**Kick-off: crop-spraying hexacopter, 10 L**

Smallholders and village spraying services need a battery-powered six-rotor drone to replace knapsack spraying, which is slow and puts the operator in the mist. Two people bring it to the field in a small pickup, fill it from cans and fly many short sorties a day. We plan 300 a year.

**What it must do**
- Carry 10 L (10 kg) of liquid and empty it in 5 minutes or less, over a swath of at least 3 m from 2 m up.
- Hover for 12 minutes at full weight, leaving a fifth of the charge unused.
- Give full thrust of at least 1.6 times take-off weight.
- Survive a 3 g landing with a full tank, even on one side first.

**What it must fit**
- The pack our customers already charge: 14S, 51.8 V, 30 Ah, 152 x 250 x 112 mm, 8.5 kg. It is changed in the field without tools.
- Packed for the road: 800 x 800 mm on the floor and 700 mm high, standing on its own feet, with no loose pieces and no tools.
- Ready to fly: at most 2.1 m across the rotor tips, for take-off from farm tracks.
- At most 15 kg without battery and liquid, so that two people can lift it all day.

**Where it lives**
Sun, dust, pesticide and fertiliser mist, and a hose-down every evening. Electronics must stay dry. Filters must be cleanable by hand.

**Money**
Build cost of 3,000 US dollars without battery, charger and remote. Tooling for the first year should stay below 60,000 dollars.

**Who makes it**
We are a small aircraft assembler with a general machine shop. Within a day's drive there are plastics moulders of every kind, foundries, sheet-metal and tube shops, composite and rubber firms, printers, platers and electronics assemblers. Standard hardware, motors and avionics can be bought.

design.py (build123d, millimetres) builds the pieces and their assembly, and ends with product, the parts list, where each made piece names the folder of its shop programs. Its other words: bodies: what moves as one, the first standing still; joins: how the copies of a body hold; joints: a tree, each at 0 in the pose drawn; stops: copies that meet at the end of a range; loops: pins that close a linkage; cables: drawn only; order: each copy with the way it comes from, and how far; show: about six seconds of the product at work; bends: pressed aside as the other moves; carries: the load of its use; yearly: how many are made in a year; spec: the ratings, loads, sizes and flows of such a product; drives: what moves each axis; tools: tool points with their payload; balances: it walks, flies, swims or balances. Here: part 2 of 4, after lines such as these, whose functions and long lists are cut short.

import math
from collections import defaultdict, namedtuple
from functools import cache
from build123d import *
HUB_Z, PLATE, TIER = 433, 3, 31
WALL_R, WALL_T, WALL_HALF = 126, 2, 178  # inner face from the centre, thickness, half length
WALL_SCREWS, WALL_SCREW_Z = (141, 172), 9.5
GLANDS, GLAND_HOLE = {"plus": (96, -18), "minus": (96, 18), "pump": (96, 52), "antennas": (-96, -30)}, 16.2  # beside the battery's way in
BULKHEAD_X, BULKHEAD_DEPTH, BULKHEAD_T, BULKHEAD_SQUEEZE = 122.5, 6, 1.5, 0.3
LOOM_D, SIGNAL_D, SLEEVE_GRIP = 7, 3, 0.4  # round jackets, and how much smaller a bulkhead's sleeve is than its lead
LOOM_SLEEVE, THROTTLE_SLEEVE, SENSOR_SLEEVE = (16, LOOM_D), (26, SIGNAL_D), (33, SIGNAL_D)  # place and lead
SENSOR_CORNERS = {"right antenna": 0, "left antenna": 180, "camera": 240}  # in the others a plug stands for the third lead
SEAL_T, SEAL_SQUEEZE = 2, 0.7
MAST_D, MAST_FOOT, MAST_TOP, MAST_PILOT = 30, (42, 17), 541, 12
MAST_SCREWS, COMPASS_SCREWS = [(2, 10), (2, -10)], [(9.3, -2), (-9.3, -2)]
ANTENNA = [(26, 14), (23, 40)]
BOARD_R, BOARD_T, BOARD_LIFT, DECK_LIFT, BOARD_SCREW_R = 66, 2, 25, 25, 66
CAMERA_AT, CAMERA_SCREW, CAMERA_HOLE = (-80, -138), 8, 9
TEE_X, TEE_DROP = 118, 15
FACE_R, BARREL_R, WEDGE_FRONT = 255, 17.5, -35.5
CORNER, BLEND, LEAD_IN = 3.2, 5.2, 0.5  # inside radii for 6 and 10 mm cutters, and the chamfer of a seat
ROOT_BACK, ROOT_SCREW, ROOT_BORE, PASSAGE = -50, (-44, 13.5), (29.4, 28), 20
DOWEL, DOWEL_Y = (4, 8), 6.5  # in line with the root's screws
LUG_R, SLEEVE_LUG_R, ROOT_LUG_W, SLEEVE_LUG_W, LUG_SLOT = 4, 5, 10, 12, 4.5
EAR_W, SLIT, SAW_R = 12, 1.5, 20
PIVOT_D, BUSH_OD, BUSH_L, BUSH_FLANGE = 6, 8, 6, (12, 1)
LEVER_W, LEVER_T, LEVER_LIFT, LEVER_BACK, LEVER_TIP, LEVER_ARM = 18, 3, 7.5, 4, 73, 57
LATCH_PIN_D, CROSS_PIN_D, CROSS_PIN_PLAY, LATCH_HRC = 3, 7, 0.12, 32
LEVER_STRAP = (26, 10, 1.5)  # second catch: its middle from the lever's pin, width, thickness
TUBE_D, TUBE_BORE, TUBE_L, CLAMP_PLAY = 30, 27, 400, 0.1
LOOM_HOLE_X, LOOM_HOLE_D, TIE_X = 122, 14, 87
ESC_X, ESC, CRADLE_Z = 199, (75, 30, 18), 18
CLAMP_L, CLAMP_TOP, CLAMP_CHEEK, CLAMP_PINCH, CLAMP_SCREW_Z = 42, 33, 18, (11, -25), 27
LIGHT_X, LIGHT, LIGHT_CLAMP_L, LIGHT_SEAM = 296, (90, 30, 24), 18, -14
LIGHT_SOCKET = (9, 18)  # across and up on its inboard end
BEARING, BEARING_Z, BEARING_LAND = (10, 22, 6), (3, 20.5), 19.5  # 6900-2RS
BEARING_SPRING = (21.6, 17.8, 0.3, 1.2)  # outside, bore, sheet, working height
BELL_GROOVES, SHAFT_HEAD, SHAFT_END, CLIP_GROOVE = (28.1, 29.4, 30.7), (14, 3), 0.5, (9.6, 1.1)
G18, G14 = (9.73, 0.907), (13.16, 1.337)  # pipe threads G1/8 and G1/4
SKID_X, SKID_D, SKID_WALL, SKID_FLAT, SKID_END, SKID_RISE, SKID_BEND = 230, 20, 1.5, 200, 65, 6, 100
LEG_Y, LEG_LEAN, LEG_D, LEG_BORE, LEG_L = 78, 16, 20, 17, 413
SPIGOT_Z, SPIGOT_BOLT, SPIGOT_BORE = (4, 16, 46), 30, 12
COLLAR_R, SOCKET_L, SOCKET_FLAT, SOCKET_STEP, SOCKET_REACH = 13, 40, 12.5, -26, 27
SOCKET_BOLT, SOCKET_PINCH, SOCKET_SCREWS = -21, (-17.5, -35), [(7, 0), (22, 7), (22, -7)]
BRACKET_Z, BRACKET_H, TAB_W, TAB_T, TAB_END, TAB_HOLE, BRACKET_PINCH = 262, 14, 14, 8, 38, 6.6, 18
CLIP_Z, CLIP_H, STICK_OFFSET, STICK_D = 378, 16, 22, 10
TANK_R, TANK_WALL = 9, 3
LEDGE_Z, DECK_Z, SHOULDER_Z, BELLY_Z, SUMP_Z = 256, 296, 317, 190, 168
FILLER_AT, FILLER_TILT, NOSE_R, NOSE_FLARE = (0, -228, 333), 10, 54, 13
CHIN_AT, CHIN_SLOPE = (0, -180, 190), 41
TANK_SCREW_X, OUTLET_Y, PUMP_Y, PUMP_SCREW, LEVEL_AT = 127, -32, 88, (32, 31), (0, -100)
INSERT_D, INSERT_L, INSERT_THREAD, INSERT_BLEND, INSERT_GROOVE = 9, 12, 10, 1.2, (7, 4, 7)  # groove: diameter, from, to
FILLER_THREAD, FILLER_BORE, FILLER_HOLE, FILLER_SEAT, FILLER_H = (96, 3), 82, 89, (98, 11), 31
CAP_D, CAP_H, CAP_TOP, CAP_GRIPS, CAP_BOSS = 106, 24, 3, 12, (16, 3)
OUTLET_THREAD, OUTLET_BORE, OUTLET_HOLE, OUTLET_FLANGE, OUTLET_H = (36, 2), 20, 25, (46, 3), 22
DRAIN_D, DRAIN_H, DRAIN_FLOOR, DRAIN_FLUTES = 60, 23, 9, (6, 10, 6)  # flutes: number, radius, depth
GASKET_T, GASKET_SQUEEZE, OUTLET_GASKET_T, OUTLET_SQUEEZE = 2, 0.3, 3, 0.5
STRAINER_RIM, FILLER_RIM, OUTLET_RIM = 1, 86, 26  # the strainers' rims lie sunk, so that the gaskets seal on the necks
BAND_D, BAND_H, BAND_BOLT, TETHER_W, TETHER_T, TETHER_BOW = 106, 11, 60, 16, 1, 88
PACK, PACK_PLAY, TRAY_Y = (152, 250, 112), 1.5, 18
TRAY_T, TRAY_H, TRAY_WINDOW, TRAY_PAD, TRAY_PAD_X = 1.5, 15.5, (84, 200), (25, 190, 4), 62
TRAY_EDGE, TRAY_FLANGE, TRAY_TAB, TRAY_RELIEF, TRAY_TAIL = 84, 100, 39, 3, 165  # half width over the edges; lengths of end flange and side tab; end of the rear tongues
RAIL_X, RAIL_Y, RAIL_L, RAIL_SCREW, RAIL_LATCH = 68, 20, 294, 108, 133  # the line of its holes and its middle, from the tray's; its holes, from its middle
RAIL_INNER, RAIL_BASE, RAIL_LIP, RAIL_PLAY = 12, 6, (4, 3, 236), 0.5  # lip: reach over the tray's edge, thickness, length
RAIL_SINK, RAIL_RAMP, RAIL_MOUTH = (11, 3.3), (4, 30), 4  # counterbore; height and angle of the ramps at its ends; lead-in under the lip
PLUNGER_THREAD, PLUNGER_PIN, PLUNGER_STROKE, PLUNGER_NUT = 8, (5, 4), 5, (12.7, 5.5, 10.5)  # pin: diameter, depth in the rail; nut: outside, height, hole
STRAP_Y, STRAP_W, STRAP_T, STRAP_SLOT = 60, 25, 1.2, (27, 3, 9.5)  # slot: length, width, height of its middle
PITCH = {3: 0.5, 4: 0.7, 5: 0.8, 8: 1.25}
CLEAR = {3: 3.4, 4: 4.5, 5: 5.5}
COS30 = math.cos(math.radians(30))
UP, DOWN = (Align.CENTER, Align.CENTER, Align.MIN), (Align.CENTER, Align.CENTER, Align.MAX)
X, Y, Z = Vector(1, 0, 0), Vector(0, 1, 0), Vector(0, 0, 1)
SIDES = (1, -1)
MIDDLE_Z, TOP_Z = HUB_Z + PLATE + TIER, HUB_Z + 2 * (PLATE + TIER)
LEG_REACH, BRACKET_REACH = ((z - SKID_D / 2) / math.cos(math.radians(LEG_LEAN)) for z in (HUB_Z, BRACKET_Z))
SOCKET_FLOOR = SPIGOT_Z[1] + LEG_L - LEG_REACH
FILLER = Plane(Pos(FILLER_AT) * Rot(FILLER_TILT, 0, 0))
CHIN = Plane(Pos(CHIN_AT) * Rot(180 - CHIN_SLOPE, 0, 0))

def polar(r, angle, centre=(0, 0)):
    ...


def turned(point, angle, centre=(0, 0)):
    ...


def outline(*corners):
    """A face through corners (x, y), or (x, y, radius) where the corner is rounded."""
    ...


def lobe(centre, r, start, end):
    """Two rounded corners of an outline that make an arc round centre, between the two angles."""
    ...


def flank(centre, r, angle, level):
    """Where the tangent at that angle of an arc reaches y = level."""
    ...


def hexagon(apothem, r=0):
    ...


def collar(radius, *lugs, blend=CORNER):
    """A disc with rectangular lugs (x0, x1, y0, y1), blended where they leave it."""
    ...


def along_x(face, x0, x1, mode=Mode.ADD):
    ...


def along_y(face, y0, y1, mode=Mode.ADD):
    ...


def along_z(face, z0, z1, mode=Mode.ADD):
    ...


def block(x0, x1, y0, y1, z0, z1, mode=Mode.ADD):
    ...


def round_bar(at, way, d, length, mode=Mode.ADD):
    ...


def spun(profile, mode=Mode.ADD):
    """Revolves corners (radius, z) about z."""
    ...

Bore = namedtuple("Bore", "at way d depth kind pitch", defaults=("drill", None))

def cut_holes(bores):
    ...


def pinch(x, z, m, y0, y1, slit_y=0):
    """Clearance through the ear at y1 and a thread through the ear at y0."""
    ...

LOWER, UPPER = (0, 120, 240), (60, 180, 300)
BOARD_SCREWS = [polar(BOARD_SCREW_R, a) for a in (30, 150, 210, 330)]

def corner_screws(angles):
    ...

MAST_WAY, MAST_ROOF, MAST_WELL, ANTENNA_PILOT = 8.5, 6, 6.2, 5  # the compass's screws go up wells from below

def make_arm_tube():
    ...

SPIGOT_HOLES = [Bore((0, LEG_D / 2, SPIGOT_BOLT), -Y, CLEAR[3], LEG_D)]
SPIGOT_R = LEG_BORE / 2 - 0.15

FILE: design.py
SPIGOT_PROFILE = [(SPIGOT_R - 0.6, SPIGOT_Z[2]), (SPIGOT_R, SPIGOT_Z[2] - 0.6), (SPIGOT_R, SPIGOT_Z[1]), (LEG_D / 2, SPIGOT_Z[1]), (LEG_D / 2, SPIGOT_Z[0])]


def make_skid_spigot():
    with BuildPart() as spigot:
        spun([(SPIGOT_BORE / 2, SPIGOT_Z[2]), *SPIGOT_PROFILE, (SPIGOT_BORE / 2, SPIGOT_Z[0])])
        round_bar((0, -LEG_D, 0), Y, SKID_D, 2 * LEG_D, Mode.SUBTRACT)
        cut_holes(SPIGOT_HOLES)
    return spigot.part


def make_leg():
    with BuildPart() as leg:
        round_bar((0, 0, SPIGOT_Z[1]), Z, LEG_D, LEG_L)
        cut_holes([Bore((0, 0, SPIGOT_Z[1]), Z, LEG_BORE, LEG_L), *[Bore((0, LEG_D, z), -Y, CLEAR[3], 2 * LEG_D) for z in (SPIGOT_BOLT, BRACKET_REACH, LEG_REACH + SOCKET_BOLT)]])
    return leg.part


def level(inward, up):
    """A place given level and plumb, in the leaning frame of a leg (x inward, z up the leg)."""
    return turned((inward, up), LEG_LEAN)


PLUMB = Vector(level(0, -1)[0], 0, level(0, -1)[1])
SOCKET_HOLES = ([Bore((level(x, 0)[0], y, level(x, 0)[1]), PLUMB, 4, 8.2, "tap") for x, y in SOCKET_SCREWS]
                + [Bore((0, 0, -SOCKET_L), Z, LEG_D + CLAMP_PLAY, SOCKET_L + SOCKET_FLOOR, "seat"), Bore((0, SOCKET_FLAT, SOCKET_BOLT), -Y, CLEAR[3], 2 * SOCKET_FLAT), *pinch(*SOCKET_PINCH, 3, -EAR_W / 2, EAR_W / 2)])
SOCKET_SAW = (-8 - SAW_R, -26)


def make_leg_socket():
    ear, top = (-24, 0, -EAR_W / 2, EAR_W / 2), COLLAR_R / math.cos(math.radians(LEG_LEAN))
    with BuildPart() as socket:
        along_z(collar(COLLAR_R, ear, blend=BLEND), -SOCKET_L, SOCKET_STEP)
        along_z(collar(COLLAR_R, ear, (0, 35, -COLLAR_R, COLLAR_R), blend=BLEND), SOCKET_STEP, 12)
        x, z = SOCKET_PINCH
        side = outline(level(-top, 0), (-COLLAR_R, z + LUG_R + 2, BLEND), (x - LUG_R, z + LUG_R - 1, 3), (x - LUG_R, -SOCKET_L, 3), (COLLAR_R, -SOCKET_L), (COLLAR_R, SOCKET_STEP + 2, 6),
                       (*level(SOCKET_REACH, -12), 3), level(SOCKET_REACH, 0))
        along_y(side, -SOCKET_FLAT, SOCKET_FLAT, Mode.INTERSECT)
        along_y(outline((-40, SOCKET_SAW[1] + SAW_R), (SOCKET_SAW[0] + SAW_R, SOCKET_SAW[1] + SAW_R, SAW_R), (SOCKET_SAW[0] + SAW_R, -60), (-40, -60)), -SLIT / 2, SLIT / 2, Mode.SUBTRACT)
        cut_holes(SOCKET_HOLES)
    return socket.part


BRACKET_X = SKID_X - (BRACKET_Z - SKID_D / 2) * math.tan(math.radians(LEG_LEAN))
TAB_UNDER = LEDGE_Z - BRACKET_Z
TAB_SCREW, TAB_PINCH = level(BRACKET_X - TANK_SCREW_X, TAB_UNDER + TAB_T), level(BRACKET_PINCH, TAB_UNDER + TAB_T / 2)
BRACKET_HOLES = [Bore((0, 0, -BRACKET_H / 2), Z, LEG_D + CLAMP_PLAY, BRACKET_H, "seat"), Bore((TAB_SCREW[0], 0, TAB_SCREW[1]), PLUMB, TAB_HOLE, TAB_T), *pinch(*TAB_PINCH, 3, -TAB_W / 2, TAB_W / 2),
                 Bore((0, SOCKET_FLAT, 0), -Y, CLEAR[3], 2 * SOCKET_FLAT)]  # the cross bolt sets its height and turn on the leg


def make_tank_bracket():
    h, top = BRACKET_H / 2, TAB_UNDER + TAB_T
    knee = (h - top * math.cos(math.radians(LEG_LEAN))) / math.sin(math.radians(LEG_LEAN))
    with BuildPart() as bracket:
        along_z(collar(COLLAR_R, (0, 45, -TAB_W / 2, TAB_W / 2)), -h, 20)
        along_y(outline((-COLLAR_R, -h), (COLLAR_R - 1, -h), (*level(15, TAB_UNDER), CORNER), (*level(TAB_END, TAB_UNDER), 1), (*level(TAB_END, top), 1), (*level(knee, top), 6), (-COLLAR_R, h)), -SOCKET_FLAT, SOCKET_FLAT, Mode.INTERSECT)
        block(0, 45, -SLIT / 2, SLIT / 2, -20, 20, Mode.SUBTRACT)
        cut_holes(BRACKET_HOLES)
    return bracket.part


CLIP_SCREW_X, CLIP_WAIST = -13.5, 7.5


def make_antenna_clip():
    """One screw across the slit waist grips leg and antenna."""
    with BuildPart() as clip:
        with BuildSketch():
            Circle(COLLAR_R)
            with Locations((-STICK_OFFSET / 2, 0)):
                SlotCenterToCenter(STICK_OFFSET, 2 * CLIP_WAIST)
            Circle(LEG_D / 2 + 0.1, mode=Mode.SUBTRACT)
            with Locations((-STICK_OFFSET, 0)):
                Circle(STICK_D / 2 + 0.1, mode=Mode.SUBTRACT)
            Rectangle(40, SLIT, align=(Align.MAX, Align.CENTER), mode=Mode.SUBTRACT)
        extrude(amount=CLIP_H / 2, both=True)
        cut_holes([Bore((CLIP_SCREW_X, 15, 0), -Y, CLEAR[3], 30), *[Bore((CLIP_SCREW_X, k * CLIP_WAIST, 0), Y * k, 9, 5) for k in SIDES]])
    return clip.part


# ---------------------------------------------------------------- tank
def tank_body(r):
    """The tank's skin for r = TANK_R, and the room inside it for a wall less."""
    ledge, deck, top, belly, sump = LEDGE_Z - TANK_R, DECK_Z - TANK_R, SHOULDER_Z - TANK_R, BELLY_Z + TANK_R, SUMP_Z + TANK_R
    chin, sill = CHIN.offset(-TANK_R), deck + RAIL_BASE - 2
    on_chin = lambda x, z: (x, chin.origin.Y - (z - chin.origin.Z) / math.tan(math.radians(CHIN_SLOPE)), z)
    whole = [[(135, -95, ledge), (135, 108, ledge), (98, 186, ledge), (76, -156, ledge), (135, -95, 232), (135, 108, 232), (98, 186, 226), (75, -153, 214), (76, 172, belly), (98, -20, belly), (98, 110, belly), (66, -140, belly)],
             [(111, -108, 232), (111, 112, 232), (96, 181, 232), (62, -162, 232), (95, -112, deck), (95, 170, deck), (56, -150, deck)],  # deck
             [(54, 180, ledge), (54, 146, 243), (42, 172, sill), (42, 164, sill)],  # rear ridge, cut down between the shoulders to let the tray pass
             [on_chin(47, sump), (72, 14, sump), on_chin(54, 208), (80, 28, 218), (58, -150, 218)]]  # sump
    paired = [[(112, -108, 239), (112, -36, 239), (88, -32, 239), (87, -141, 239), (100, -108, top), (100, -64, top)],  # shoulders beside the battery
              [(112, 140, 239), (112, 36, 239), (88, 32, 239), (102, 176, 239), (88, 178, 239), (100, 64, top), (100, 160, top)],
              [(40, -140, 244), (40, -232, 278), (82, -140, 280), (91, -118, 290), (93, -118, 244), (74, -180, 283), (55, -233, 293), (55, -231, 272), (63, -200, 266), (75, -158, 250), (40, -140, 290), (40, -233, 293)]]  # cheeks of the nose
    lumps = [ConvexPolyhedron([(k * x, y, z) for x, y, z in corners for k in SIDES]) for corners in whole] + [ConvexPolyhedron([(k * x, y, z) for x, y, z in corners]) for corners in paired for k in SIDES]
    with BuildPart() as nose:
        tip = (0, FILLER_AT[1])
        along_z(outline(flank(tip, NOSE_R, 180 + NOSE_FLARE, -126), *lobe(tip, NOSE_R, 180 + NOSE_FLARE, 360 - NOSE_FLARE), flank(tip, NOSE_R, 360 - NOSE_FLARE, -126)), 201, 340)
        split(bisect_by=FILLER.offset(-TANK_R), keep=Keep.BOTTOM)
        split(bisect_by=chin, keep=Keep.BOTTOM)
        split(bisect_by=Plane((0, -172, 334), z_dir=(0, 1, 1)), keep=Keep.BOTTOM)
        for k in SIDES:  # facets above the cheeks
            split(bisect_by=Plane((k * 65, -182, 298), z_dir=(k * 0.9, -0.1, 0.42)), keep=Keep.BOTTOM)
    body = offset(nose.part, r)
    for lump in lumps:
        body += offset(lump, r)
    return body


TRAY_AT = Pos(0, TRAY_Y, DECK_Z + RAIL_BASE)
RAILS = [Pos(i * RAIL_X, TRAY_Y + RAIL_Y, DECK_Z) * Rot(0, 0, 90 - 90 * i) for i in SIDES]
RAIL_SCREWS = [(0, j * RAIL_SCREW) for j in SIDES]
LEDGE_INSERTS = [Pos(i * TANK_SCREW_X, j * LEG_Y, LEDGE_Z) for i in SIDES for j in SIDES]
PUMP_INSERTS = [Pos(i * PUMP_SCREW[0], PUMP_Y + j * PUMP_SCREW[1], BELLY_Z) * Rot(180, 0, 0) for i in SIDES for j in SIDES]
LEVEL_INSERT = Pos(*LEVEL_AT, SUMP_Z) * Rot(180, 0, 0)
INSERTS = LEDGE_INSERTS + [rail * Pos(*p) for rail in RAILS for p in RAIL_SCREWS] + PUMP_INSERTS + [LEVEL_INSERT]
TANK_HOLES = [Bore((0, OUTLET_Y, SUMP_Z), Z, OUTLET_HOLE, TANK_WALL + 1)]


def insert_body(wall=0):  # its knurl is left off
    """A closed insert with a groove that locks it in, or with a wall the plastic that melts on to it."""
    r, end, (waist, top, bottom) = INSERT_D / 2 + wall, -INSERT_L - wall, INSERT_GROOVE
    groove = [(r, -bottom), (waist / 2, -bottom), (waist / 2, -top), (r, -top), (r, 0)]
    blend = [(r, -wall - INSERT_BLEND), (r + INSERT_BLEND + wall / 2, -wall / 2)]
    with BuildPart() as body:
        spun([(0, end), (r, end, 2 + wall), *(blend if wall else groove), (0, -wall / 2)])
    return body.part


def make_tank():
    """10.2 L to the brim. The inserts are moulded in, and the wall runs unbroken behind them."""
    skin, room = tank_body(TANK_R), tank_body(TANK_R - TANK_WALL)
    covers, inserts = ([at * shape for at in INSERTS] for shape in (insert_body(TANK_WALL), insert_body()))
    with BuildPart() as tank:
        add(skin)
        add(room, mode=Mode.SUBTRACT)
        add(covers)
        add(inserts, mode=Mode.SUBTRACT)
        cut_holes([Bore(FILLER.origin, -FILLER.z_dir, FILLER_HOLE, TANK_WALL + 1), *TANK_HOLES])
    return tank.part


def neck_profile(thread, hole, flange, height, relief):
    """Outside of a spin-welded neck, from its mouth down to the pilot in the tank's wall."""
    r, root = thread[0] / 2, thread[0] / 2 - 0.75 * thread[1]
    return [(root, height), (r, height - (r - root)), (r, flange[1] + relief), (root, flange[1] + relief), (root, flange[1]), (flange[0] / 2, flange[1]), (flange[0] / 2, 0), (hole / 2 - 0.15, 0), (hole / 2 - 0.15, -TANK_WALL)]


FILLER_PROFILE = neck_profile(FILLER_THREAD, FILLER_HOLE, FILLER_SEAT, FILLER_H, 5)
OUTLET_PROFILE = neck_profile(OUTLET_THREAD, OUTLET_HOLE, OUTLET_FLANGE, OUTLET_H, 4)
FILLER_MOUTH, OUTLET_MOUTH = ([(rim / 2 + 0.2, height), (rim / 2 + 0.2, height - STRAINER_RIM), (bore / 2, height - STRAINER_RIM)]
                              for rim, bore, height in ((FILLER_RIM, FILLER_BORE, FILLER_H), (OUTLET_RIM, OUTLET_BORE, OUTLET_H)))


def make_filler_neck():  # welded on
    with BuildPart() as neck:
        spun([*FILLER_MOUTH[::-1], *FILLER_PROFILE, (FILLER_BORE / 2, -TANK_WALL)])
    return neck.part


def make_outlet_neck():
    with BuildPart() as neck:
        spun([*OUTLET_MOUTH[::-1], *OUTLET_PROFILE, (OUTLET_BORE / 2, -TANK_WALL)])
    return neck.part


CAP_ROOF, CAP_RELIEF, VENT_THREAD = CAP_H - CAP_TOP - 1.5, 6, 10
CAP_RECESS = 0.3  # of the roof inside the gasket's seat, so that the seat is turned flat in one cut
VENT_Z = CAP_H + CAP_BOSS[1] - VENT_THREAD
CAP_HOLES = [Bore((0, 0, CAP_H + CAP_BOSS[1]), -Z, 5, VENT_THREAD, "tap through", PITCH[5])]


def cap_body():
    """The outside of the filler cap, from its rim up: a drafted skirt with finger grips and a dished, ribbed top."""
    r, dish = CAP_D / 2, CAP_H - 1.5
    with BuildPart() as cap:
        spun([(0, 0), (r, 0), (r - 0.7, CAP_H, 3), (r - 8, CAP_H), (r - 9.5, dish), (CAP_BOSS[0] / 2 + 6, dish), (CAP_BOSS[0] / 2 + 5, CAP_H), (CAP_BOSS[0] / 2, CAP_H), (CAP_BOSS[0] / 2, CAP_H + CAP_BOSS[1]), (0, CAP_H + CAP_BOSS[1])])
        with Locations((0, 0, dish)), PolarLocations(r / 2 + 2, 6):
            Box(r - 16, 2, 1, align=UP)
        with Locations((0, 0, 9)), PolarLocations(r + 18.6, CAP_GRIPS):
            Cone(20, 20.5, CAP_H - 9, align=UP, mode=Mode.SUBTRACT)
    return cap.part


def vent_boss():
    with BuildPart() as boss:
        spun([(0, VENT_Z), (5, VENT_Z), (5.2, CAP_ROOF + CAP_RECESS), (0, CAP_ROOF + CAP_RECESS)])
    return boss.part


def make_filler_cap():
    body, boss = cap_body(), vent_boss()
    with BuildPart() as cap:
        add(body)
        cut_holes([Bore((0, 0, 0), Z, FILLER_THREAD[0], CAP_ROOF), Bore((0, 0, CAP_ROOF), Z, FILLER_BORE, CAP_RECESS)])
        add(boss)
        cut_holes(CAP_HOLES)
    return cap.part


DRAIN_DEPTH = DRAIN_H - DRAIN_FLOOR


def make_outlet_cap():
    number, radius, depth = DRAIN_FLUTES
    with BuildPart() as cap:
        Cylinder(DRAIN_D / 2, DRAIN_H, align=UP)
        chamfer(cap.edges().filter_by(GeomType.CIRCLE), 1)
        with PolarLocations(DRAIN_D / 2 + radius - depth, number):  # finger grips
            Cylinder(radius, DRAIN_H, align=UP, mode=Mode.SUBTRACT)
        cut_holes([Bore((0, 0, 0), Z, OUTLET_THREAD[0], DRAIN_DEPTH), Bore((0, 0, DRAIN_H), -Z, G14[0], DRAIN_FLOOR)])
    return cap.part


def ring(outside, bore, thick):
    with BuildPart() as washer:
        Cylinder(outside / 2, thick, align=UP)
        Cylinder(bore / 2, thick, align=UP, mode=Mode.SUBTRACT)
    return washer.part


FILLER_GASKET, OUTLET_GASKET = (FILLER_THREAD[0] - 0.2, FILLER_RIM - 2), (OUTLET_THREAD[0] - 0.2, OUTLET_BORE)  # they stay in the relief of the cap's thread


def make_filler_gasket():
    return ring(*FILLER_GASKET, GASKET_T)


def make_outlet_gasket():
    return ring(*OUTLET_GASKET, OUTLET_GASKET_T)


CAP_Z = FILLER_H + GASKET_T - GASKET_SQUEEZE - CAP_ROOF
BAND_GAP, BAND_EAR, TETHER_EYE = 8, 4, 5  # the band closes 3 mm before it meets the eye


def make_cap_band():
    with BuildPart() as band:
        Cylinder(BAND_D / 2, BAND_H, align=UP)
        along_x(outline((-40, 0), (-40, BAND_H), *lobe((-BAND_BOLT, BAND_H / 2), BAND_H / 2, 90, 270)), -BAND_GAP / 2 - BAND_EAR, BAND_GAP / 2 + BAND_EAR)
        Cylinder(FILLER_SEAT[0] / 2 + 0.1, BAND_H, align=UP, mode=Mode.SUBTRACT)
        block(-BAND_GAP / 2, BAND_GAP / 2, -80, 0, 0, BAND_H, Mode.SUBTRACT)
        with BuildSketch(Plane.YZ), Locations((0, BAND_H / 2)):
            SlotOverall(34, 4.5)
        extrude(amount=BAND_D, both=True, mode=Mode.SUBTRACT)
        round_bar((-20, -BAND_BOLT, BAND_H / 2), X, CLEAR[4], 40, Mode.SUBTRACT)
    return band.part


def make_cap_tether():
    top, eye, t, bow, r = CAP_Z + CAP_H + 0.3, BAND_H / 2, TETHER_T, TETHER_BOW, 15
    with BuildPart() as tether:
        along_x(outline((0, top), (-bow, top, r), (-bow, eye + t / 2, r), (-BAND_BOLT - 8, eye + t / 2), (-BAND_BOLT - 8, eye - t / 2), (-bow - t, eye - t / 2, r + t), (-bow - t, top + t, r + t), (0, top + t)), -TETHER_W / 2, TETHER_W / 2)
        block(-TETHER_EYE / 2, TETHER_EYE / 2, -BAND_BOLT - 8, -BAND_BOLT, eye - t / 2, eye + t / 2)
        round_bar((-TETHER_EYE / 2, -BAND_BOLT, eye), X, 9, TETHER_EYE)
        round_bar((0, 0, top), Z, CAP_BOSS[0] + 8, t)
        cut_holes([Bore((0, 0, top), Z, CAP_BOSS[0] + 0.6, t), Bore((-10, -BAND_BOLT, eye), X, CLEAR[4], 20)])
    return tether.part


# ---------------------------------------------------------------- battery tray
TRAY_HALF = [side / 2 + PACK_PLAY for side in PACK[:2]]  # inside
TRAY_FLOOR = [half - TRAY_T for half in TRAY_HALF]  # to where the bends begin
RAIL_FENCE = TRAY_EDGE + RAIL_PLAY - RAIL_X  # across a rail, from the line of its holes
RAIL_LIP_EDGE, RAIL_OUTER, RAIL_TOP = TRAY_EDGE - RAIL_LIP[0] - RAIL_X, RAIL_FENCE + RAIL_LIP[1], RAIL_BASE + TRAY_T + RAIL_PLAY + RAIL_LIP[1]
PLUNGER_AT = (RAIL_X, RAIL_Y + RAIL_LATCH)


def tray_floor():
    """Its edges run under the rails' lips between the side tabs, and its ears stop on their ends."""
    end, root, flange, half = TRAY_FLOOR[1] - TRAY_RELIEF, TRAY_FLOOR[0] - TRAY_RELIEF, TRAY_FLANGE / 2, TRAY_TAB / 2 + TRAY_RELIEF
    ear, stop = RAIL_X + RAIL_OUTER, RAIL_Y + RAIL_LIP[2] / 2 + TRAY_T
    notches = [corner for y in (-STRAP_Y, STRAP_Y) for corner in ((TRAY_EDGE, y - half, 3), (root, y - half, 1), (root, y + half, 1), (TRAY_EDGE, y + half, 5))]
    side = [(TRAY_EDGE - 8, -end, 3), (TRAY_EDGE, 14 - end, 10), *notches, (TRAY_EDGE, stop, 0), (ear, stop, 0), (ear, TRAY_TAIL, 6),
            (flange + TRAY_RELIEF, TRAY_TAIL, 6), (flange + TRAY_RELIEF, end, 1)]
    with BuildSketch() as floor:
        add(outline(*side, *[(-x, y, r) for x, y, r in side[::-1]]))
        RectangleRounded(*TRAY_WINDOW, 10, mode=Mode.SUBTRACT)
        with Locations(PLUNGER_AT):
            Circle(PLUNGER_NUT[2] / 2, mode=Mode.SUBTRACT)
    return floor.sketch.face()


def upstand(half, side):
    """The section of a flange or tab, from where it leaves the floor, bent to an inside radius of one thickness."""
    t, root = TRAY_T, half - TRAY_T - TRAY_RELIEF
    return outline(*[(side * x, z, r) for x, z, r in ((root, 0, 0), (half + t, 0, 2 * t), (half + t, TRAY_H, 0), (half, TRAY_H, 0), (half, t, t), (root, t, 0))])


def make_battery_tray():
    """The pack is strapped to it on the bench, buckles at the side. The two slide in level from the rear, 12 under the hub and 5 inside the leg sockets, until the plunger drops."""
    floor = tray_floor()
    with BuildPart() as tray:
        along_z(floor, 0, TRAY_T)
        for side in SIDES:
            along_x(upstand(TRAY_HALF[1], side), -TRAY_FLANGE / 2, TRAY_FLANGE / 2)
            for y in (-STRAP_Y, STRAP_Y):
                along_y(upstand(TRAY_HALF[0], side), y - TRAY_TAB / 2, y + TRAY_TAB / 2)
        with BuildSketch(Plane.YZ), Locations(*[(j * STRAP_Y, STRAP_SLOT[2]) for j in SIDES]):
            RectangleRounded(*STRAP_SLOT[:2], 1)
        extrude(amount=PACK[0], both=True, mode=Mode.SUBTRACT)
    return tray.part


RAIL_SINKS = [Bore((*p, RAIL_BASE), -Z, *RAIL_SINK) for p in RAIL_SCREWS]
RAIL_HOLES = [Bore((*p, RAIL_BASE), -Z, TAB_HOLE, RAIL_BASE) for p in RAIL_SCREWS] + [Bore((0, j * RAIL_LATCH, RAIL_BASE), -Z, PLUNGER_PIN[0] + 1, RAIL_BASE) for j in SIDES]


def make_tray_rail():
    """The same at both ends, so that it serves left and right. Its screws lie sunk below the tray, and its ramp lifts the plunger."""
    (rise, angle), end, lip = RAIL_RAMP, RAIL_L / 2, RAIL_LIP[2] / 2
    base = [(end, 0), (end, RAIL_BASE - rise), (end - rise / math.tan(math.radians(angle)), RAIL_BASE)]
    guide = [(lip, RAIL_BASE), (lip + RAIL_MOUTH, RAIL_BASE + RAIL_MOUTH), (lip + RAIL_MOUTH, RAIL_TOP)]
    with BuildPart() as rail:
        for half, inner in ((base, -RAIL_INNER), (guide, RAIL_LIP_EDGE)):
            along_x(outline(*half, *[(-y, z) for y, z in half[::-1]]), inner, RAIL_OUTER)
        block(0, RAIL_FENCE, -end, end, RAIL_BASE, RAIL_TOP - RAIL_LIP[1], Mode.SUBTRACT)  # groove
        cut_holes(RAIL_HOLES + RAIL_SINKS)
    return rail.part


# ---------------------------------------------------------------- bought parts
SCREW_HEADS = {"ISO4762": {3: (5.5, 3, 2.5), 4: (7, 4, 3)}, "ISO7380": {3: (5.7, 1.65, 2), 4: (7.6, 2.2, 2.5), 5: (9.5, 2.75, 3)}, "ISO10642": {3: (6.72, 1.86, 2)}}  # across, high, key
LOCK_NUTS = {3: (5.5, 2.4, 4), 4: (7, 3.2, 5), 5: (8, 4.7, 6.2)}  # across flats, hexagon, high


def hex_bar(across, z0, z1, mode=Mode.ADD):
    along_z(outline(*[polar(across / 2 / COS30, 60 * k) for k in range(6)]), z0, z1, mode)


@cache
def make_screw(size):
    standard, thread = size.split()
    m, length = (int(v) for v in thread[1:].split("x"))
    across, high, key = SCREW_HEADS[standard][m]
    r, tip = across / 2, 0.12 * m
    head = {"ISO4762": [(m / 2, 0), (r, 0), (r, 0.9 * high), (0.9 * r, high), (0, high)], "ISO7380": [(m / 2, 0), (r, 0), (r, 0.15 * high), (0.9 * r, 0.42 * high), (0.42 * r, high), (0, high)],
            "ISO10642": [(m / 2, -high), (r, 0), (0, 0)]}[standard]
    with BuildPart() as screw:
        spun([(0, -length), (m / 2 - tip, -length), (m / 2, tip - length), *head])
        hex_bar(key, head[-1][1] - 0.55 * high, head[-1][1], Mode.SUBTRACT)
    return screw.part


def make_hexagon_screw_m5x16():
    with BuildPart() as screw:
        spun([(0, -16), (1.9, -16), (2.5, -15.4), (2.5, 0), (0, 0)])
        hex_bar(8, 0, 3.5)
    return screw.part


@cache
def make_lock_nut(m):
    across, hexagon_h, high = LOCK_NUTS[m]
    with BuildPart() as nut:
        hex_bar(across, 0, hexagon_h)
        Cylinder(0.45 * across, high, align=UP)
        Cylinder(m / 2, high, align=UP, mode=Mode.SUBTRACT)
    return nut.part


CLINCH_L = 2.3


def make_dowel():
    r, length = DOWEL[0] / 2, DOWEL[1]
    with BuildPart() as dowel:
        spun([(0, 0), (r - 0.4, 0), (r, 0.4), (r, length - 0.4), (r - 0.4, length), (0, length)])
    return dowel.part


LATCH_CLIP, LATCH_GRIP = (6, 2.3, 0.6), LEVER_W + 0.1  # DIN 6799: outside, groove, thickness

def make_latch_pin():
    r, groove, end = LATCH_PIN_D / 2 - 0.015, LATCH_CLIP[1] / 2, -LATCH_GRIP - LATCH_CLIP[2] - 0.05
    with BuildPart() as pin:
        spun([(0, end - 1), (r - 0.3, end - 1), (r, end - 0.7), (r, end), (groove, end), (groove, -LATCH_GRIP), (r, -LATCH_GRIP), (r, 0), (2.5, 0), (2.5, 1, 0.4), (0, 1)])
    return pin.part


def make_latch_clip():
    outside, groove, thick = LATCH_CLIP
    with BuildPart() as clip:
        with BuildSketch():
            Circle(outside / 2)
            Circle(groove / 2, mode=Mode.SUBTRACT)
            Rectangle(outside, 1.94, align=(Align.MAX, Align.CENTER), mode=Mode.SUBTRACT)
        extrude(amount=thick)
    return clip.part


def make_bearing_spring():
    outside, bore, sheet, height = BEARING_SPRING
    wave = (height - sheet) / 2
    rims = [Edge.make_spline([(*polar(d / 2, a), wave + wave * math.cos(math.radians(3 * a))) for a in range(0, 360, 10)], periodic=True) for d in (bore, outside)]
    with BuildPart() as spring:
        extrude(Face.make_surface_from_curves(*rims), sheet, dir=Z)
    return spring.part


PIVOT_L, PIVOT_THREAD = 35.1, 9.5


def make_pivot_bolt():
    with BuildPart() as bolt:
        spun([(0, -PIVOT_THREAD), (2, -PIVOT_THREAD), (2.5, 0.5 - PIVOT_THREAD), (2.5, -1), (1.93, -1), (1.93, 0), (PIVOT_D / 2 - 0.01, 0), (PIVOT_D / 2 - 0.01, PIVOT_L), (5, PIVOT_L), (5, PIVOT_L + 4.5, 0.5), (0, PIVOT_L + 4.5)])
        hex_bar(3, PIVOT_L + 2.1, PIVOT_L + 4.5, Mode.SUBTRACT)
    return bolt.part


def make_pivot_bush():
    t = BUSH_FLANGE[1]
    with BuildPart() as bush:
        spun([(PIVOT_D / 2 + 0.01, t), (BUSH_FLANGE[0] / 2, t), (BUSH_FLANGE[0] / 2, 0), (BUSH_OD / 2, 0), (BUSH_OD / 2, t - BUSH_L + 0.5), (BUSH_OD / 2 - 0.3, t - BUSH_L), (PIVOT_D / 2 + 0.01, t - BUSH_L)])
    return bush.part


def make_bearing_inner():
    r, width = BEARING[0] / 2, BEARING[2]
    with BuildPart() as inner:
        spun([(r, 0, 0.3), (6.9, 0), (6.9, width), (r, width, 0.3)])
    return inner.part


def make_bearing_outer():  # with its balls and seals as one ring
    with BuildPart() as outer:
        spun([(6.95, 0.3), (9.1, 0.3), (9.1, 0), (BEARING[1] / 2, 0, 0.3), (BEARING[1] / 2, BEARING[2], 0.3), (9.1, BEARING[2]), (9.1, BEARING[2] - 0.3), (6.95, BEARING[2] - 0.3)])
    return outer.part


def make_circlip():
    inner = CLIP_GROOVE[0] / 2
    with BuildPart() as clip:
        with BuildSketch():
            with Locations((0, 0.36)):
                Circle(inner + 1.44)
            with GridLocations(5.4, 0, 2, 1), Locations((0, -5.5)):
                Rectangle(3, 4)
                Circle(0.75, mode=Mode.SUBTRACT)
            Circle(inner, mode=Mode.SUBTRACT)
            Rectangle(2.4, 12, align=(Align.CENTER, Align.MAX), mode=Mode.SUBTRACT)
        extrude(amount=1)
    return clip.part


def make_standoff(length, stud):
    with BuildPart() as standoff:
        hex_bar(5.5, 0, length)
        round_bar((0, 0, length), -Z, 3, 10, Mode.SUBTRACT)
        if stud:
            round_bar((0, 0, 0), -Z, 3, stud)
        else:
            round_bar((0, 0, 0), Z, 3, 10, Mode.SUBTRACT)
    return standoff.part


GLAND_THREAD, GLAND_L, GLAND_H, GLAND_NUT, POWER_LEAD_D = (16, 1.5), 9, 23, (22, 5), 8.5


def make_gland():  # body, seal and dome nut as one, tightened on the lead
    with BuildPart() as gland:
        spun([(0, -GLAND_L), (GLAND_THREAD[0] / 2 - 0.7, -GLAND_L), (GLAND_THREAD[0] / 2, 0.7 - GLAND_L), (GLAND_THREAD[0] / 2, 0), (9.2, 0), (9.2, GLAND_H, 4), (0, GLAND_H)])
        hex_bar(19, 1, 5.5)
        hex_bar(19, 6.5, 14.5)
        cut_holes([Bore((0, 0, GLAND_H), -Z, POWER_LEAD_D, GLAND_H + GLAND_L), Bore((0, 0, -GLAND_L), Z, 10.8, GLAND_L + 5.5)])
    return gland.part


def make_bay_vent():
    """Its membrane keeps water out, and lets the shut bay dry and the barometer feel the air outside."""
    with BuildPart() as vent:
        spun([(0, -GLAND_L), (GLAND_THREAD[0] / 2 - 0.7, -GLAND_L), (GLAND_THREAD[0] / 2, 0.7 - GLAND_L), (GLAND_THREAD[0] / 2, 0), (9.2, 0), (9.2, 9, 2), (0, 9)])
        hex_bar(19, 1, 4.5)
        cut_holes([Bore((0, 0, -GLAND_L), Z, 10, GLAND_L + 4), *[Bore((0, 0, 6), way, 1.5, 10) for way in (X, Y, -X, -Y)]])
    return vent.part


def make_blanking_plug():
    r = SIGNAL_D / 2
    with BuildPart() as plug:
        spun([(0, -BULKHEAD_DEPTH - 1), (r - 0.6, -BULKHEAD_DEPTH - 1), (r, -BULKHEAD_DEPTH), (r, 0), (r + 1, 0), (r + 1, 2, 0.5), (0, 2)])
    return plug.part


def make_gland_nut():
    with BuildPart() as nut:
        hex_bar(GLAND_NUT[0], 0, GLAND_NUT[1])
        cut_holes([Bore((0, 0, 0), Z, GLAND_THREAD[0], GLAND_NUT[1])])
    return nut.part


def make_loom_bush(wall):
    """Lines the passage through a wall; its rounded nose stands clear of the metal's edge."""
    r, length = PASSAGE / 2, wall + 2
    with BuildPart() as bush:
        spun([(r - 1, 1.5, 0.7), (r + 1.5, 1.5), (r + 1.5, 0), (r, 0), (r, -length, 0.3), (r - 1, -length, 0.6)])
    return bush.part


def make_arm_grommet():
    """As it sits on the tube's curve."""
    tube = Pos(-LOOM_HOLE_X, 0, 0) * make_arm_tube()
    with BuildPart() as grommet:
        Cylinder(LOOM_HOLE_D / 2 + 1.2, TUBE_D, align=UP)
        round_bar((-20, 0, 0), X, TUBE_D + 2.4, 40, Mode.INTERSECT)
        round_bar((-20, 0, 0), X, TUBE_BORE - 2, 40, Mode.SUBTRACT)
        add(tube, mode=Mode.SUBTRACT)
        Cylinder(LOOM_HOLE_D / 2 - 1.5, TUBE_D, align=UP, mode=Mode.SUBTRACT)
    return grommet.part


def make_tank_insert():
    with BuildPart() as insert:
        add(insert_body())
        cut_holes([Bore((0, 0, 0), -Z, 5, INSERT_THREAD)])
    return insert.part


STRAP_Z = TRAY_T + TRAY_PAD[2]


def make_battery_strap():  # pulled short, with its tail left off
    """Each end is sewn round the bar over a slot of the tray."""
    inner, outer, low, high, t = TRAY_HALF[0] - 0.1, TRAY_HALF[0] + TRAY_T + 0.1, STRAP_SLOT[2] + STRAP_SLOT[1] / 2 - 0.1, TRAY_H + 0.1, STRAP_T
    with BuildPart() as strap:
        for k in SIDES:
            side = [(0, STRAP_Z, 0), (inner, STRAP_Z, 2 + t), (inner, low - t, 0), (outer + t, low - t, t), (outer + t, high + t, t), (inner - t, high + t, t), (inner - t, STRAP_Z + t, 2), (0, STRAP_Z + t, 0)]
            along_y(outline(*[(k * x, z, r) for x, z, r in side]), -STRAP_W / 2, STRAP_W / 2)
            along_y(outline((k * inner, low), (k * outer, low), (k * outer, high), (k * inner, high)), -STRAP_W / 2, STRAP_W / 2, Mode.SUBTRACT)
    return strap.part


def make_lever_strap():  # with its tail left off
    """Its eye is drawn tight round the lever's web, where it stays. For flight the tail goes twice round lever and sleeve, between the sleeve's heel and its cross bolt."""
    at, width, t = LEVER_STRAP
    x0, x1, half, low, high = at - width / 2, at + width / 2, LEVER_W / 2, LEVER_LIFT, LEVER_LIFT + LEVER_T
    with BuildPart() as strap:
        along_x(outline((-half - t, low - t, t), (half + t, low - t, t), (half + t, high + t, t), (-half - t, high + t, t)), x0, x1)
        block(x0, x1, -half, half, low, high, Mode.SUBTRACT)
    return strap.part


PLUNGER_SEAT = TRAY_T + PLUNGER_NUT[1]  # over the tray's underside


def make_plunger_nut():
    outside, height, hole = PLUNGER_NUT
    with BuildPart() as nut:
        spun([(PLUNGER_THREAD / 2, 0.1 - PLUNGER_SEAT), (hole / 2 + 0.03, 0.1 - PLUNGER_SEAT), (hole / 2 + 0.03, -height), (outside / 2, -height), (outside / 2, 0, 0.5), (PLUNGER_THREAD / 2, 0)])
    return nut.part


def make_plunger_body():
    with BuildPart() as body:
        hex_bar(12, 0, 5)
        Cylinder(5.5, 12, align=UP)
        Cylinder(PLUNGER_THREAD / 2, PLUNGER_SEAT - 1, align=DOWN)
        cut_holes([Bore((0, 0, 12), -Z, PLUNGER_PIN[0] + 0.1, 12 + PLUNGER_SEAT), Bore((0, 0, 1), Z, 8, 5 + PLUNGER_STROKE)])
    return body.part


def make_plunger_pin():
    r, tip = PLUNGER_PIN[0] / 2, -PLUNGER_SEAT - PLUNGER_PIN[1]
    with BuildPart() as pin:
        spun([(0, tip), (r - 0.8, tip), (r, tip + 0.8), (r, 1), (3.9, 1), (3.9, 6), (r, 6), (r, 12.2), (5.5, 12.2), (5.5, 16, 1), (9, 17.5), (9, 22, 2), (0, 22)])
    return pin.part


def make_strap_buckle():
    with BuildPart() as buckle:
        with Locations((0, 0, STRAP_Z + STRAP_T / 2)):
            Box(40, STRAP_W + 7, 8)
            fillet(buckle.edges().filter_by(Axis.Y), 2.5)
            Box(40, STRAP_W, STRAP_T, mode=Mode.SUBTRACT)
    return buckle.part


def case(size, r=2):
    along_z(outline(*[(i * size[0] / 2, j * size[1] / 2, r) for i, j in ((1, 1), (-1, 1), (-1, -1), (1, -1))]), 0, size[2])


CASE_THREADS = [Bore((0, k * ESC[1] / 2, CLAMP_SCREW_Z - CRADLE_Z), Y * -k, 3, 7) for k in SIDES]


# Sealed sockets, by place and bore. Inboard: plus (a pin), minus (a sleeve) and the three-way signal plug
ESC_SOCKETS, ESC_SOCKET_L = {-1: [(-7.5, 6), (0, 6), (7.5, 5)], 1: [(-6, 5), (0, 5), (6, 5)]}, 10


def make_speed_controller():
    with BuildPart() as controller:
        case(ESC, 3)
        with Locations((0, 0, ESC[2])), GridLocations(0, 4, 1, 6):  # cooling ribs
            Box(ESC[0] - 12, 2, 6, mode=Mode.SUBTRACT)
        cut_holes(CASE_THREADS + [Bore((end * ESC[0] / 2, y, ESC[2] / 2), X * -end, d, ESC_SOCKET_L) for end in SIDES for y, d in ESC_SOCKETS[end]])
    return controller.part


def make_status_light():
    with BuildPart() as light:
        case(LIGHT, 3)
        fillet(light.faces().sort_by(Axis.Z)[-1].edges(), 2)
        with BuildSketch(Plane.YZ.offset(LIGHT_SEAM)), Locations((0, LIGHT[2] / 2)):  # seam of the end cover
            Rectangle(LIGHT[1] + 2, LIGHT[2] + 2)
            RectangleRounded(LIGHT[1] - 1.2, LIGHT[2] - 1.2, 2, mode=Mode.SUBTRACT)
        extrude(amount=0.8, mode=Mode.SUBTRACT)
        cut_holes([*CASE_THREADS, Bore((-LIGHT[0] / 2, *LIGHT_SOCKET), X, 5, ESC_SOCKET_L)])
    return light.part


AVIONICS, RADIO_Y = {"Flight controller": (48, 72, 18), "RTK unit": (20, 52, 14), "Receiver": (20, 46, 12)}, 95
# Foam under the first two; a thermal pad passes the receiver's 4 W to the bottom plate, and it runs 2 K above that
PADS = {"Flight controller": (44, 66, 3), "RTK unit": (16, 46, 3), "Receiver": (19, 45, 0.5)}


def make_module(size):
    with BuildPart() as module:
        case(size)
        with GridLocations(0, size[1] - 4, 1, 2), Locations((0, 0, size[2] / 2)):  # sockets at both ends
            Box(size[0] - 8, 4, 5, mode=Mode.SUBTRACT)
    return module.part


def make_pad(size):
    with BuildPart() as pad:
        case(size)
    return pad.part


COMPASS_THREADS = [Bore((*p, 0), Z, 3, 8) for p in COMPASS_SCREWS]


def make_compass():
    """In the base of each antenna, 60 from the nearest motor lead and 400 from a motor. Its pilot centres it, and two screws hold its axes in line with the aircraft's."""
    with BuildPart() as compass:
        round_bar((0, 0, 0), Z, *ANTENNA[0])
        round_bar((0, 0, 0), -Z, MAST_WAY - 0.2, ANTENNA_PILOT)
        chamfer(compass.edges().group_by(Axis.Z)[0], LEAD_IN)
        cut_holes(COMPASS_THREADS)
    return compass.part


def make_rtk_antenna():
    (_, base), (d, height) = ANTENNA
    with BuildPart() as antenna:
        spun([(0, base), (d / 2, base), (d / 2, base + height, 2), (0, base + height)])
    return antenna.part


def make_link_antenna():
    with BuildPart() as antenna:
        round_bar((0, 0, 14), -Z, STICK_D, 50)
        along_z(outline((5, 3, 2), (-6, 3, 2), (-6, -3, 2), (5, -3, 2)), -138, -36)
    return antenna.part


CAMERA = (24, 22, 22)
CAMERA_THREADS = [Bore((k * CAMERA_SCREW, 0, 0), -Z, 3, 7) for k in SIDES]


def make_camera():
    with BuildPart() as camera:
        Box(*CAMERA, align=DOWN)
        fillet(camera.edges().filter_by(Axis.Y), 2)
        round_bar((0, -CAMERA[1] / 2, -CAMERA[2] / 2), -Y, 14, 7)
        cut_holes(CAMERA_THREADS)
    return camera.part


PLUG_R = BOARD_R - 12
MOTOR_FUSE, FUSE_R = (12, 10, 5), 24  # size, and its middle from the board's


def make_motor_plug():
    # A keyed XT60 socket on the board and the arm's plug in it, as one piece; only the socket is soldered to the board
    with BuildPart() as plug:
        along_x(outline((-7.8, 0), (7.8, 0), (7.8, 5.5), (5.2, 8.2), (-7.8, 8.2)), 0, 26)
    return plug.part


POWER_PLUG, POWER_POLE, PUMP_PLUG = (44, 32, 16), 7.5, (20, 50)


def make_battery_plug():
    length, _, height = POWER_PLUG
    with BuildPart() as plug:
        case(POWER_PLUG, 4)
        cut_holes([Bore((end * length / 2, k * POWER_POLE, height / 2), X * -end, POWER_LEAD_D + 0.5, 12) for end in SIDES for k in SIDES])
    return plug.part


def make_pump_plug():  # both halves as one
    d, length = PUMP_PLUG
    with BuildPart() as plug:
        spun([(0, 0), (d / 2 - 2, 0, 2), (d / 2 - 2, -18), (d / 2, -18, 1), (d / 2, -30, 1), (d / 2 - 2, -30), (d / 2 - 2, -length, 2), (0, -length)])
    return plug.part


def make_cable_tie():
    r, hose = TUBE_D / 2, (TUBE_D + HOSE_D) / 2 + 0.3
    with BuildPart() as tie:
        half = math.degrees(math.asin((r - HOSE_D / 2 - 0.3) / hose))
        loop = lambda t: outline(*lobe((0, 0), r + t, 180 - half, 270), *lobe((0, 0), r + t, 270, 360 + half), *lobe((0, hose), HOSE_D / 2 + 0.3 + t, half, 180 - half))
        along_x(loop(1.2), -1.8, 1.8)
        along_x(loop(0), -1.8, 1.8, Mode.SUBTRACT)
        block(-3, 3, -3, 3, hose + HOSE_D / 2 + 1, hose + HOSE_D / 2 + 5.5)
    return tie.part


HOSE_D, SUCTION_D, TEE_ARM, COLLAR_H = 8, 12, 21, 3.5


def make_release_collar():
    with BuildPart() as collar_ring:
        spun([(HOSE_D / 2, -3), (5, -3), (5, 1), (7.3, 1), (7.3, COLLAR_H, 0.8), (HOSE_D / 2, COLLAR_H)])
    return collar_ring.part


def push_in_port(at, way):
    cut_holes([Bore(at, -Vector(way), 10, 4), Bore(at, -Vector(way), HOSE_D, 14)])


TEE_THREADS = [Bore((0, k * 6, TEE_DROP), -Z, 3, 8) for k in SIDES]
TEE_PORTS = [Y, -Y, -Z]


def make_tee(lug):
    with BuildPart() as tee:
        round_bar((0, -TEE_ARM, 0), Y, 14.5, 2 * TEE_ARM)
        round_bar((0, 0, 0), -Z, 14, TEE_ARM)
        if lug:
            block(-4, 4, -10, 10, 0, TEE_DROP)
            cut_holes(TEE_THREADS)
        for way in TEE_PORTS:
            push_in_port(way * TEE_ARM, way)
        cut_holes([Bore((0, -TEE_ARM, 0), Y, 6, 2 * TEE_ARM), Bore((0, 0, 0), -Z, 5.5, TEE_ARM)])
    return tee.part


def make_hose_fitting():
    with BuildPart() as fitting:
        hex_bar(14, 0, 5)
        Cylinder(6.9, 18.5, align=UP)
        Cylinder(G18[0] / 2, 6, align=DOWN)
        push_in_port((0, 0, 18.5), Z)
        round_bar((0, 0, -6), Z, 6, 20, Mode.SUBTRACT)
    return fitting.part


ELBOW_Z, ELBOW_ARM = 14, 26


def make_outlet_elbow():
    with BuildPart() as elbow:
        hex_bar(17, 0, 4)
        Cylinder(7.5, ELBOW_Z, align=UP)
        Cylinder(G14[0] / 2, 8, align=DOWN)
        round_bar((0, -9, ELBOW_Z), Y, 19, ELBOW_ARM + 9)
        cut_holes([Bore((0, 0, -8), Z, 8, ELBOW_Z + 8), Bore((0, -5, ELBOW_Z), Y, 9, ELBOW_ARM), Bore((0, ELBOW_ARM, ELBOW_Z), -Y, SUCTION_D, 16)])
    return elbow.part


def make_strainer(outside, rim, depth):
    with BuildPart() as strainer:
        r = outside / 2
        spun([(r - 0.8, 0), (rim / 2, 0), (rim / 2, -STRAINER_RIM), (r, -STRAINER_RIM), (r - 1, -depth), (0, -depth), (0, 0.8 - depth), (r - 1.8, 0.8 - depth)])
        with Locations((0, 0, -depth / 2 - 1)), PolarLocations(0, 3):  # windows of mesh
            Box(outside, 0.3 * outside, depth - 10, mode=Mode.SUBTRACT)
    return strainer.part


def make_vent_valve():
    with BuildPart() as vent:
        spun([(1, -VENT_THREAD), (2.5, -VENT_THREAD), (2.5, 0), (13, 0), (13, 2.5, 1), (1, 2.5)])
    return vent.part


PUMP, PUMP_AXIS, PUMP_FOOT = (123, 76, 52), 27, 3
PUMP_HOLE = 7  # ISO 273 coarse for M6: round M5 screws it takes up the scatter of the moulded-in inserts
PUMP_HEAD_X, PUMP_OUT, PUMP_IN = -70, (-84, 0, -20), (-52, -42, -34)


def make_pump_body():
    """Hangs by its feet; z = 0 is their upper face."""
    with BuildPart() as pump:
        block(-42, 42, -PUMP[1] / 2, PUMP[1] / 2, -PUMP_FOOT, 0)
        round_bar((-34, 0, -PUMP_AXIS), X, 46, PUMP[0] - 36)
        block(-30, 36, -14, 14, -10, -PUMP_FOOT)
        along_x(outline((24, -PUMP_FOOT), (-24, -PUMP_FOOT), (-24, -PUMP[2], 10), (24, -PUMP[2], 10)), PUMP_HEAD_X, -34)  # diaphragm head
        round_bar(PUMP_OUT, X, 15, 15)
        round_bar(PUMP_IN, Y, 19, 20)
        push_in_port(PUMP_OUT, -X)
        cut_holes([Bore(PUMP_IN, Y, SUCTION_D, 16), Bore(PUMP_IN, Y, 10, 44), Bore(PUMP_OUT, X, 6.5, 30), Bore((-60, 0, -PUMP_AXIS), X, 30, 10), Bore((-44, 0, -PUMP_AXIS), X, 22, 16), Bore((-28, 0, -PUMP_AXIS), X, 8.1, 70),
                   Bore((-10, 0, -PUMP_AXIS), X, 27, 44), Bore((-38, 0, -PUMP_AXIS), -Z, 3, PUMP_AXIS), *[Bore((i * PUMP_SCREW[0], j * PUMP_SCREW[1], 0), -Z, PUMP_HOLE, PUMP_FOOT) for i in SIDES for j in SIDES]])
    return pump.part


def make_pump_rotor():
    with BuildPart() as rotor:
        round_bar((-42, 0, -PUMP_AXIS), X, 8, 83.9)
        round_bar((-9.9, 0, -PUMP_AXIS), X, 26, 43.8)
        round_bar((-40, 0, 1.5 - PUMP_AXIS), X, 16, 8)  # the eccentric
    return rotor.part


METER_L = 26


def make_flow_meter():
    with BuildPart() as meter:
        round_bar((0, 0, -14 - COLLAR_H), Z, HOSE_D, METER_L + 2 * (14 + COLLAR_H))
        round_bar((0, 0, 0), Z, 13, METER_L)
        round_bar((-9, 0, METER_L / 2), X, 20, 18)
        round_bar((0, 0, -20), Z, 5.5, 70, Mode.SUBTRACT)
    return meter.part


def make_level_sensor():
    with BuildPart() as sensor:
        case((16, 16, 3))
        round_bar((0, 20, 0), Z, 28, 9)
        cut_holes([Bore((0, 0, 0), Z, CLEAR[5], 3)])
    return sensor.part


BOARD_PLUGS, PLUG_PIN, BATTERY_PAD, BATTERY_HOLE = [60 * k for k in range(6)], (PLUG_R - 2.5, 3.6), (45, GLANDS["minus"][1]), 5.4
BOARD_SOCKETS = {"flight controller": (-38, 0), "pump": (0, 63), "sensors": (0, 47), "camera": (0, -64), "receiver": (0, -48)}


def throttle_header(n):
    """Outward and across from the line of arm n; that of arm 1 lies between the battery leads."""
    return (PLUG_R - 16, 0) if n == 1 else (PLUG_R + 2, 15)


def make_distribution_board():  # lacquered
    with BuildPart() as board:
        along_z(hexagon(BOARD_R), 0, BOARD_T)
        plug_pins = [turned((PLUG_PIN[0], k * PLUG_PIN[1]), a) for a in BOARD_PLUGS for k in SIDES]
        for spots, d in ((BOARD_SCREWS, 3.2), (plug_pins, 2.7), ([(BATTERY_PAD[0], k * BATTERY_PAD[1]) for k in SIDES], BATTERY_HOLE)):
            cut_holes([Bore((*p, 0), Z, d, BOARD_T) for p in spots])
    return board.part


# ---------------------------------------------------------------- layout: where each copy sits, on which body, and how it goes in
places, bodies = defaultdict(list), defaultdict(list)
joins, joints, stops, loops, bends, drives, cables, order = ([] for _ in range(8))
WORLD = Location()


def facing(at, way):
    return Plane(Vector(at), z_dir=way).location


def point(frame, at=(0, 0, 0)):
    return [round(v, 4) for v in (frame * Pos(Vector(at))).position]


def way_of(frame, way):
    return [round(v, 6) for v in (frame * Pos(Vector(way))).position - frame.position]


def swung(centre, angle):
    """A turn about a pin along y at (x, z); a positive angle lowers what lies outward of it."""
    return Pos(centre[0], 0, centre[1]) * Rot(0, angle, 0) * Pos(-centre[0], 0, -centre[1])


def place(piece, at, body="frame"):
    places[piece].append(at)
    bodies[body].append(f"{piece}-{len(places[piece])}")
    return bodies[body][-1]


def step(steps, copies, frame, way, travel):
    steps.append({"put": copies, "from": way_of(frame, way), "travel": travel} if steps else {"put": copies})


def fit(steps, piece, at, way=Z, travel=40, body="frame"):
    """Places one copy and puts it in along a direction of its own frame."""
    copy = place(piece, at, body)
    step(steps, [copy], at, way, travel)
    return copy


def fit_all(steps, piece, spots, travel=20, body="frame", way=Z):
    copies = [place(piece, at, body) for at in spots]
    step(steps, copies, spots[0], way, travel)
    return copies


def screw_name(size):
    return {"ISO4762": "Cap screw ", "ISO7380": "Button screw ", "ISO10642": "Countersunk screw ", "ISO4017": "Hexagon screw "}[size.split()[0]] + size.split()[1]


SCREWS = {}  # those in tapped metal go in with medium thread locker, which is not listed as a join


def screws(steps, size, frame, spots, out, body="frame"):
    SCREWS[screw_name(size)] = size
    return fit_all(steps, screw_name(size), [frame * facing(at, out) for at in spots], int(size.split("x")[1]) + 2, body)


def bolt(steps, size, frame, at, out, half, body="frame"):
    """A screw and its lock nut across a part that reaches half to each side."""
    at, m = Vector(at), size.split()[1][1]
    return screws(steps, size, frame, [at + out * half], out, body) + fit_all(steps, f"Lock nut M{m}", [frame * facing(at - out * half, -out)], 10, body)


def built_aside(name, steps, into, frame, way, travel):
    order.append({"group": name, "steps": steps})
    step(into, ["@" + name], frame, way, travel)


def corner_frame(angle):
    return Rot(0, 0, angle) * Pos(FACE_R, 0, (MIDDLE_Z if angle in UPPER else HUB_Z) + PLATE + TIER / 2)


def at_height(spots, z):
    return [(*p, z) for p in spots]


main, roots, brackets = [], {}, {}


def add_corners(steps, angles, under):
    for a in angles:
        corner, aside = corner_frame(a), []
        roots[a] = fit(aside, "Hinge root", corner)
        inserted = [fit(aside, "Loom bush", corner * facing((ROOT_BACK, 0, 0), -X), travel=30)]
        for k in SIDES:
            inserted += fit_all(aside, "Dowel", [corner * facing((ROOT_SCREW[0], side * DOWEL_Y, k * (TIER / 2 + PLATE - DOWEL[1])), Z * k) for side in SIDES], 10)
        joins.extend([copy, roots[a], "press"] for copy in inserted)
        built_aside(f"root at {a}", aside, steps, corner, Z, 40)
        fit(steps, "Corner rib", corner)
    screws(steps, "ISO10642 M3x8", WORLD, at_height(corner_screws(angles), under), -Z)


def add_walls(steps, angles, floor):
    """The walls' seams and the bulkheads are bedded in sealant."""
    for a in angles:
        wall = Rot(0, 0, a + 60) * Plane((WALL_R, 0, corner_frame(a).position.Z), x_dir=Y, z_dir=X).location
        fit(steps, "Hub wall", wall, travel=20)
        spots = [k * s for s in WALL_SCREWS for k in SIDES]
        fit_all(steps, "Screw strip", [wall * Pos(s, 0, WALL_T) for s in spots])
        screws(steps, "ISO7380 M3x10", wall, [(s, k * WALL_SCREW_Z, 2 * WALL_T) for s in spots for k in SIDES], Z)
    for a in angles:
        wall = fit(steps, "Bulkhead", corner_frame(a))
        joins.append([wall, floor, "glue"])
        if a not in SENSOR_CORNERS.values():
            joins.append([fit(steps, "Blanking plug", corner_frame(a) * facing((BULKHEAD_X + BULKHEAD_DEPTH - FACE_R, SENSOR_SLEEVE[0], 0), X), travel=10), wall, "press"])


def add_mast(steps, piece, x, z):
    top, aside = Pos(x, 0, MAST_TOP), []
    fit(aside, piece, Pos(x, 0, z + PLATE))
    fit(aside, "Compass", top)
    aside[-1]["put"].append(place("RTK antenna", top))
    screws(aside, "ISO4762 M3x12", top, at_height(COMPASS_SCREWS, -MAST_ROOF), -Z)
    aside[-1]["travel"] = MAST_TOP - z + 10
    built_aside(piece.lower(), aside, steps, WORLD, Z, 20)
    screws(steps, "ISO7380 M3x10", Pos(x, 0, z), at_height(MAST_SCREWS, 0), -Z)


def add_collars(steps, host, frame, ports):
    """The release collars of a push-in unit; they come with it."""
    for at, way in ports:
        steps[-1]["put"].append(place(host + " collar", frame * facing(at, way), next(b for b in bodies if steps[-1]["put"][0] in bodies[b])))


def leg_frame(i, j, z):
    """On a leg's axis at height z: x inward, z up the leg."""
    return Pos(i * (SKID_X - (z - SKID_D / 2) * math.tan(math.radians(LEG_LEAN))), j * LEG_Y, z) * Rot(0, 0, 90 + 90 * i) * Rot(0, LEG_LEAN, 0)


FLOOR_Z = HUB_Z + PLATE
BOARD_Z = FLOOR_Z + BOARD_LIFT
AVIONICS_Z = BOARD_Z + BOARD_T + DECK_LIFT + PLATE
CANOPY_Z = TOP_Z + PLATE + SEAL_T - SEAL_SQUEEZE
AVIONICS_AT = {"Flight controller": Pos(0, 0, AVIONICS_Z), "RTK unit": Pos(0, RADIO_Y, FLOOR_Z) * Rot(0, 0, -90), "Receiver": Pos(0, -RADIO_Y, FLOOR_Z) * Rot(0, 0, -90)}


def add_avionics(unit, on):
    pad = fit(main, unit + " pad", AVIONICS_AT[unit])
    joins.extend([[pad, on, "glue"], [fit(main, unit, AVIONICS_AT[unit] * Pos(0, 0, PADS[unit][2])), pad, "glue"]])
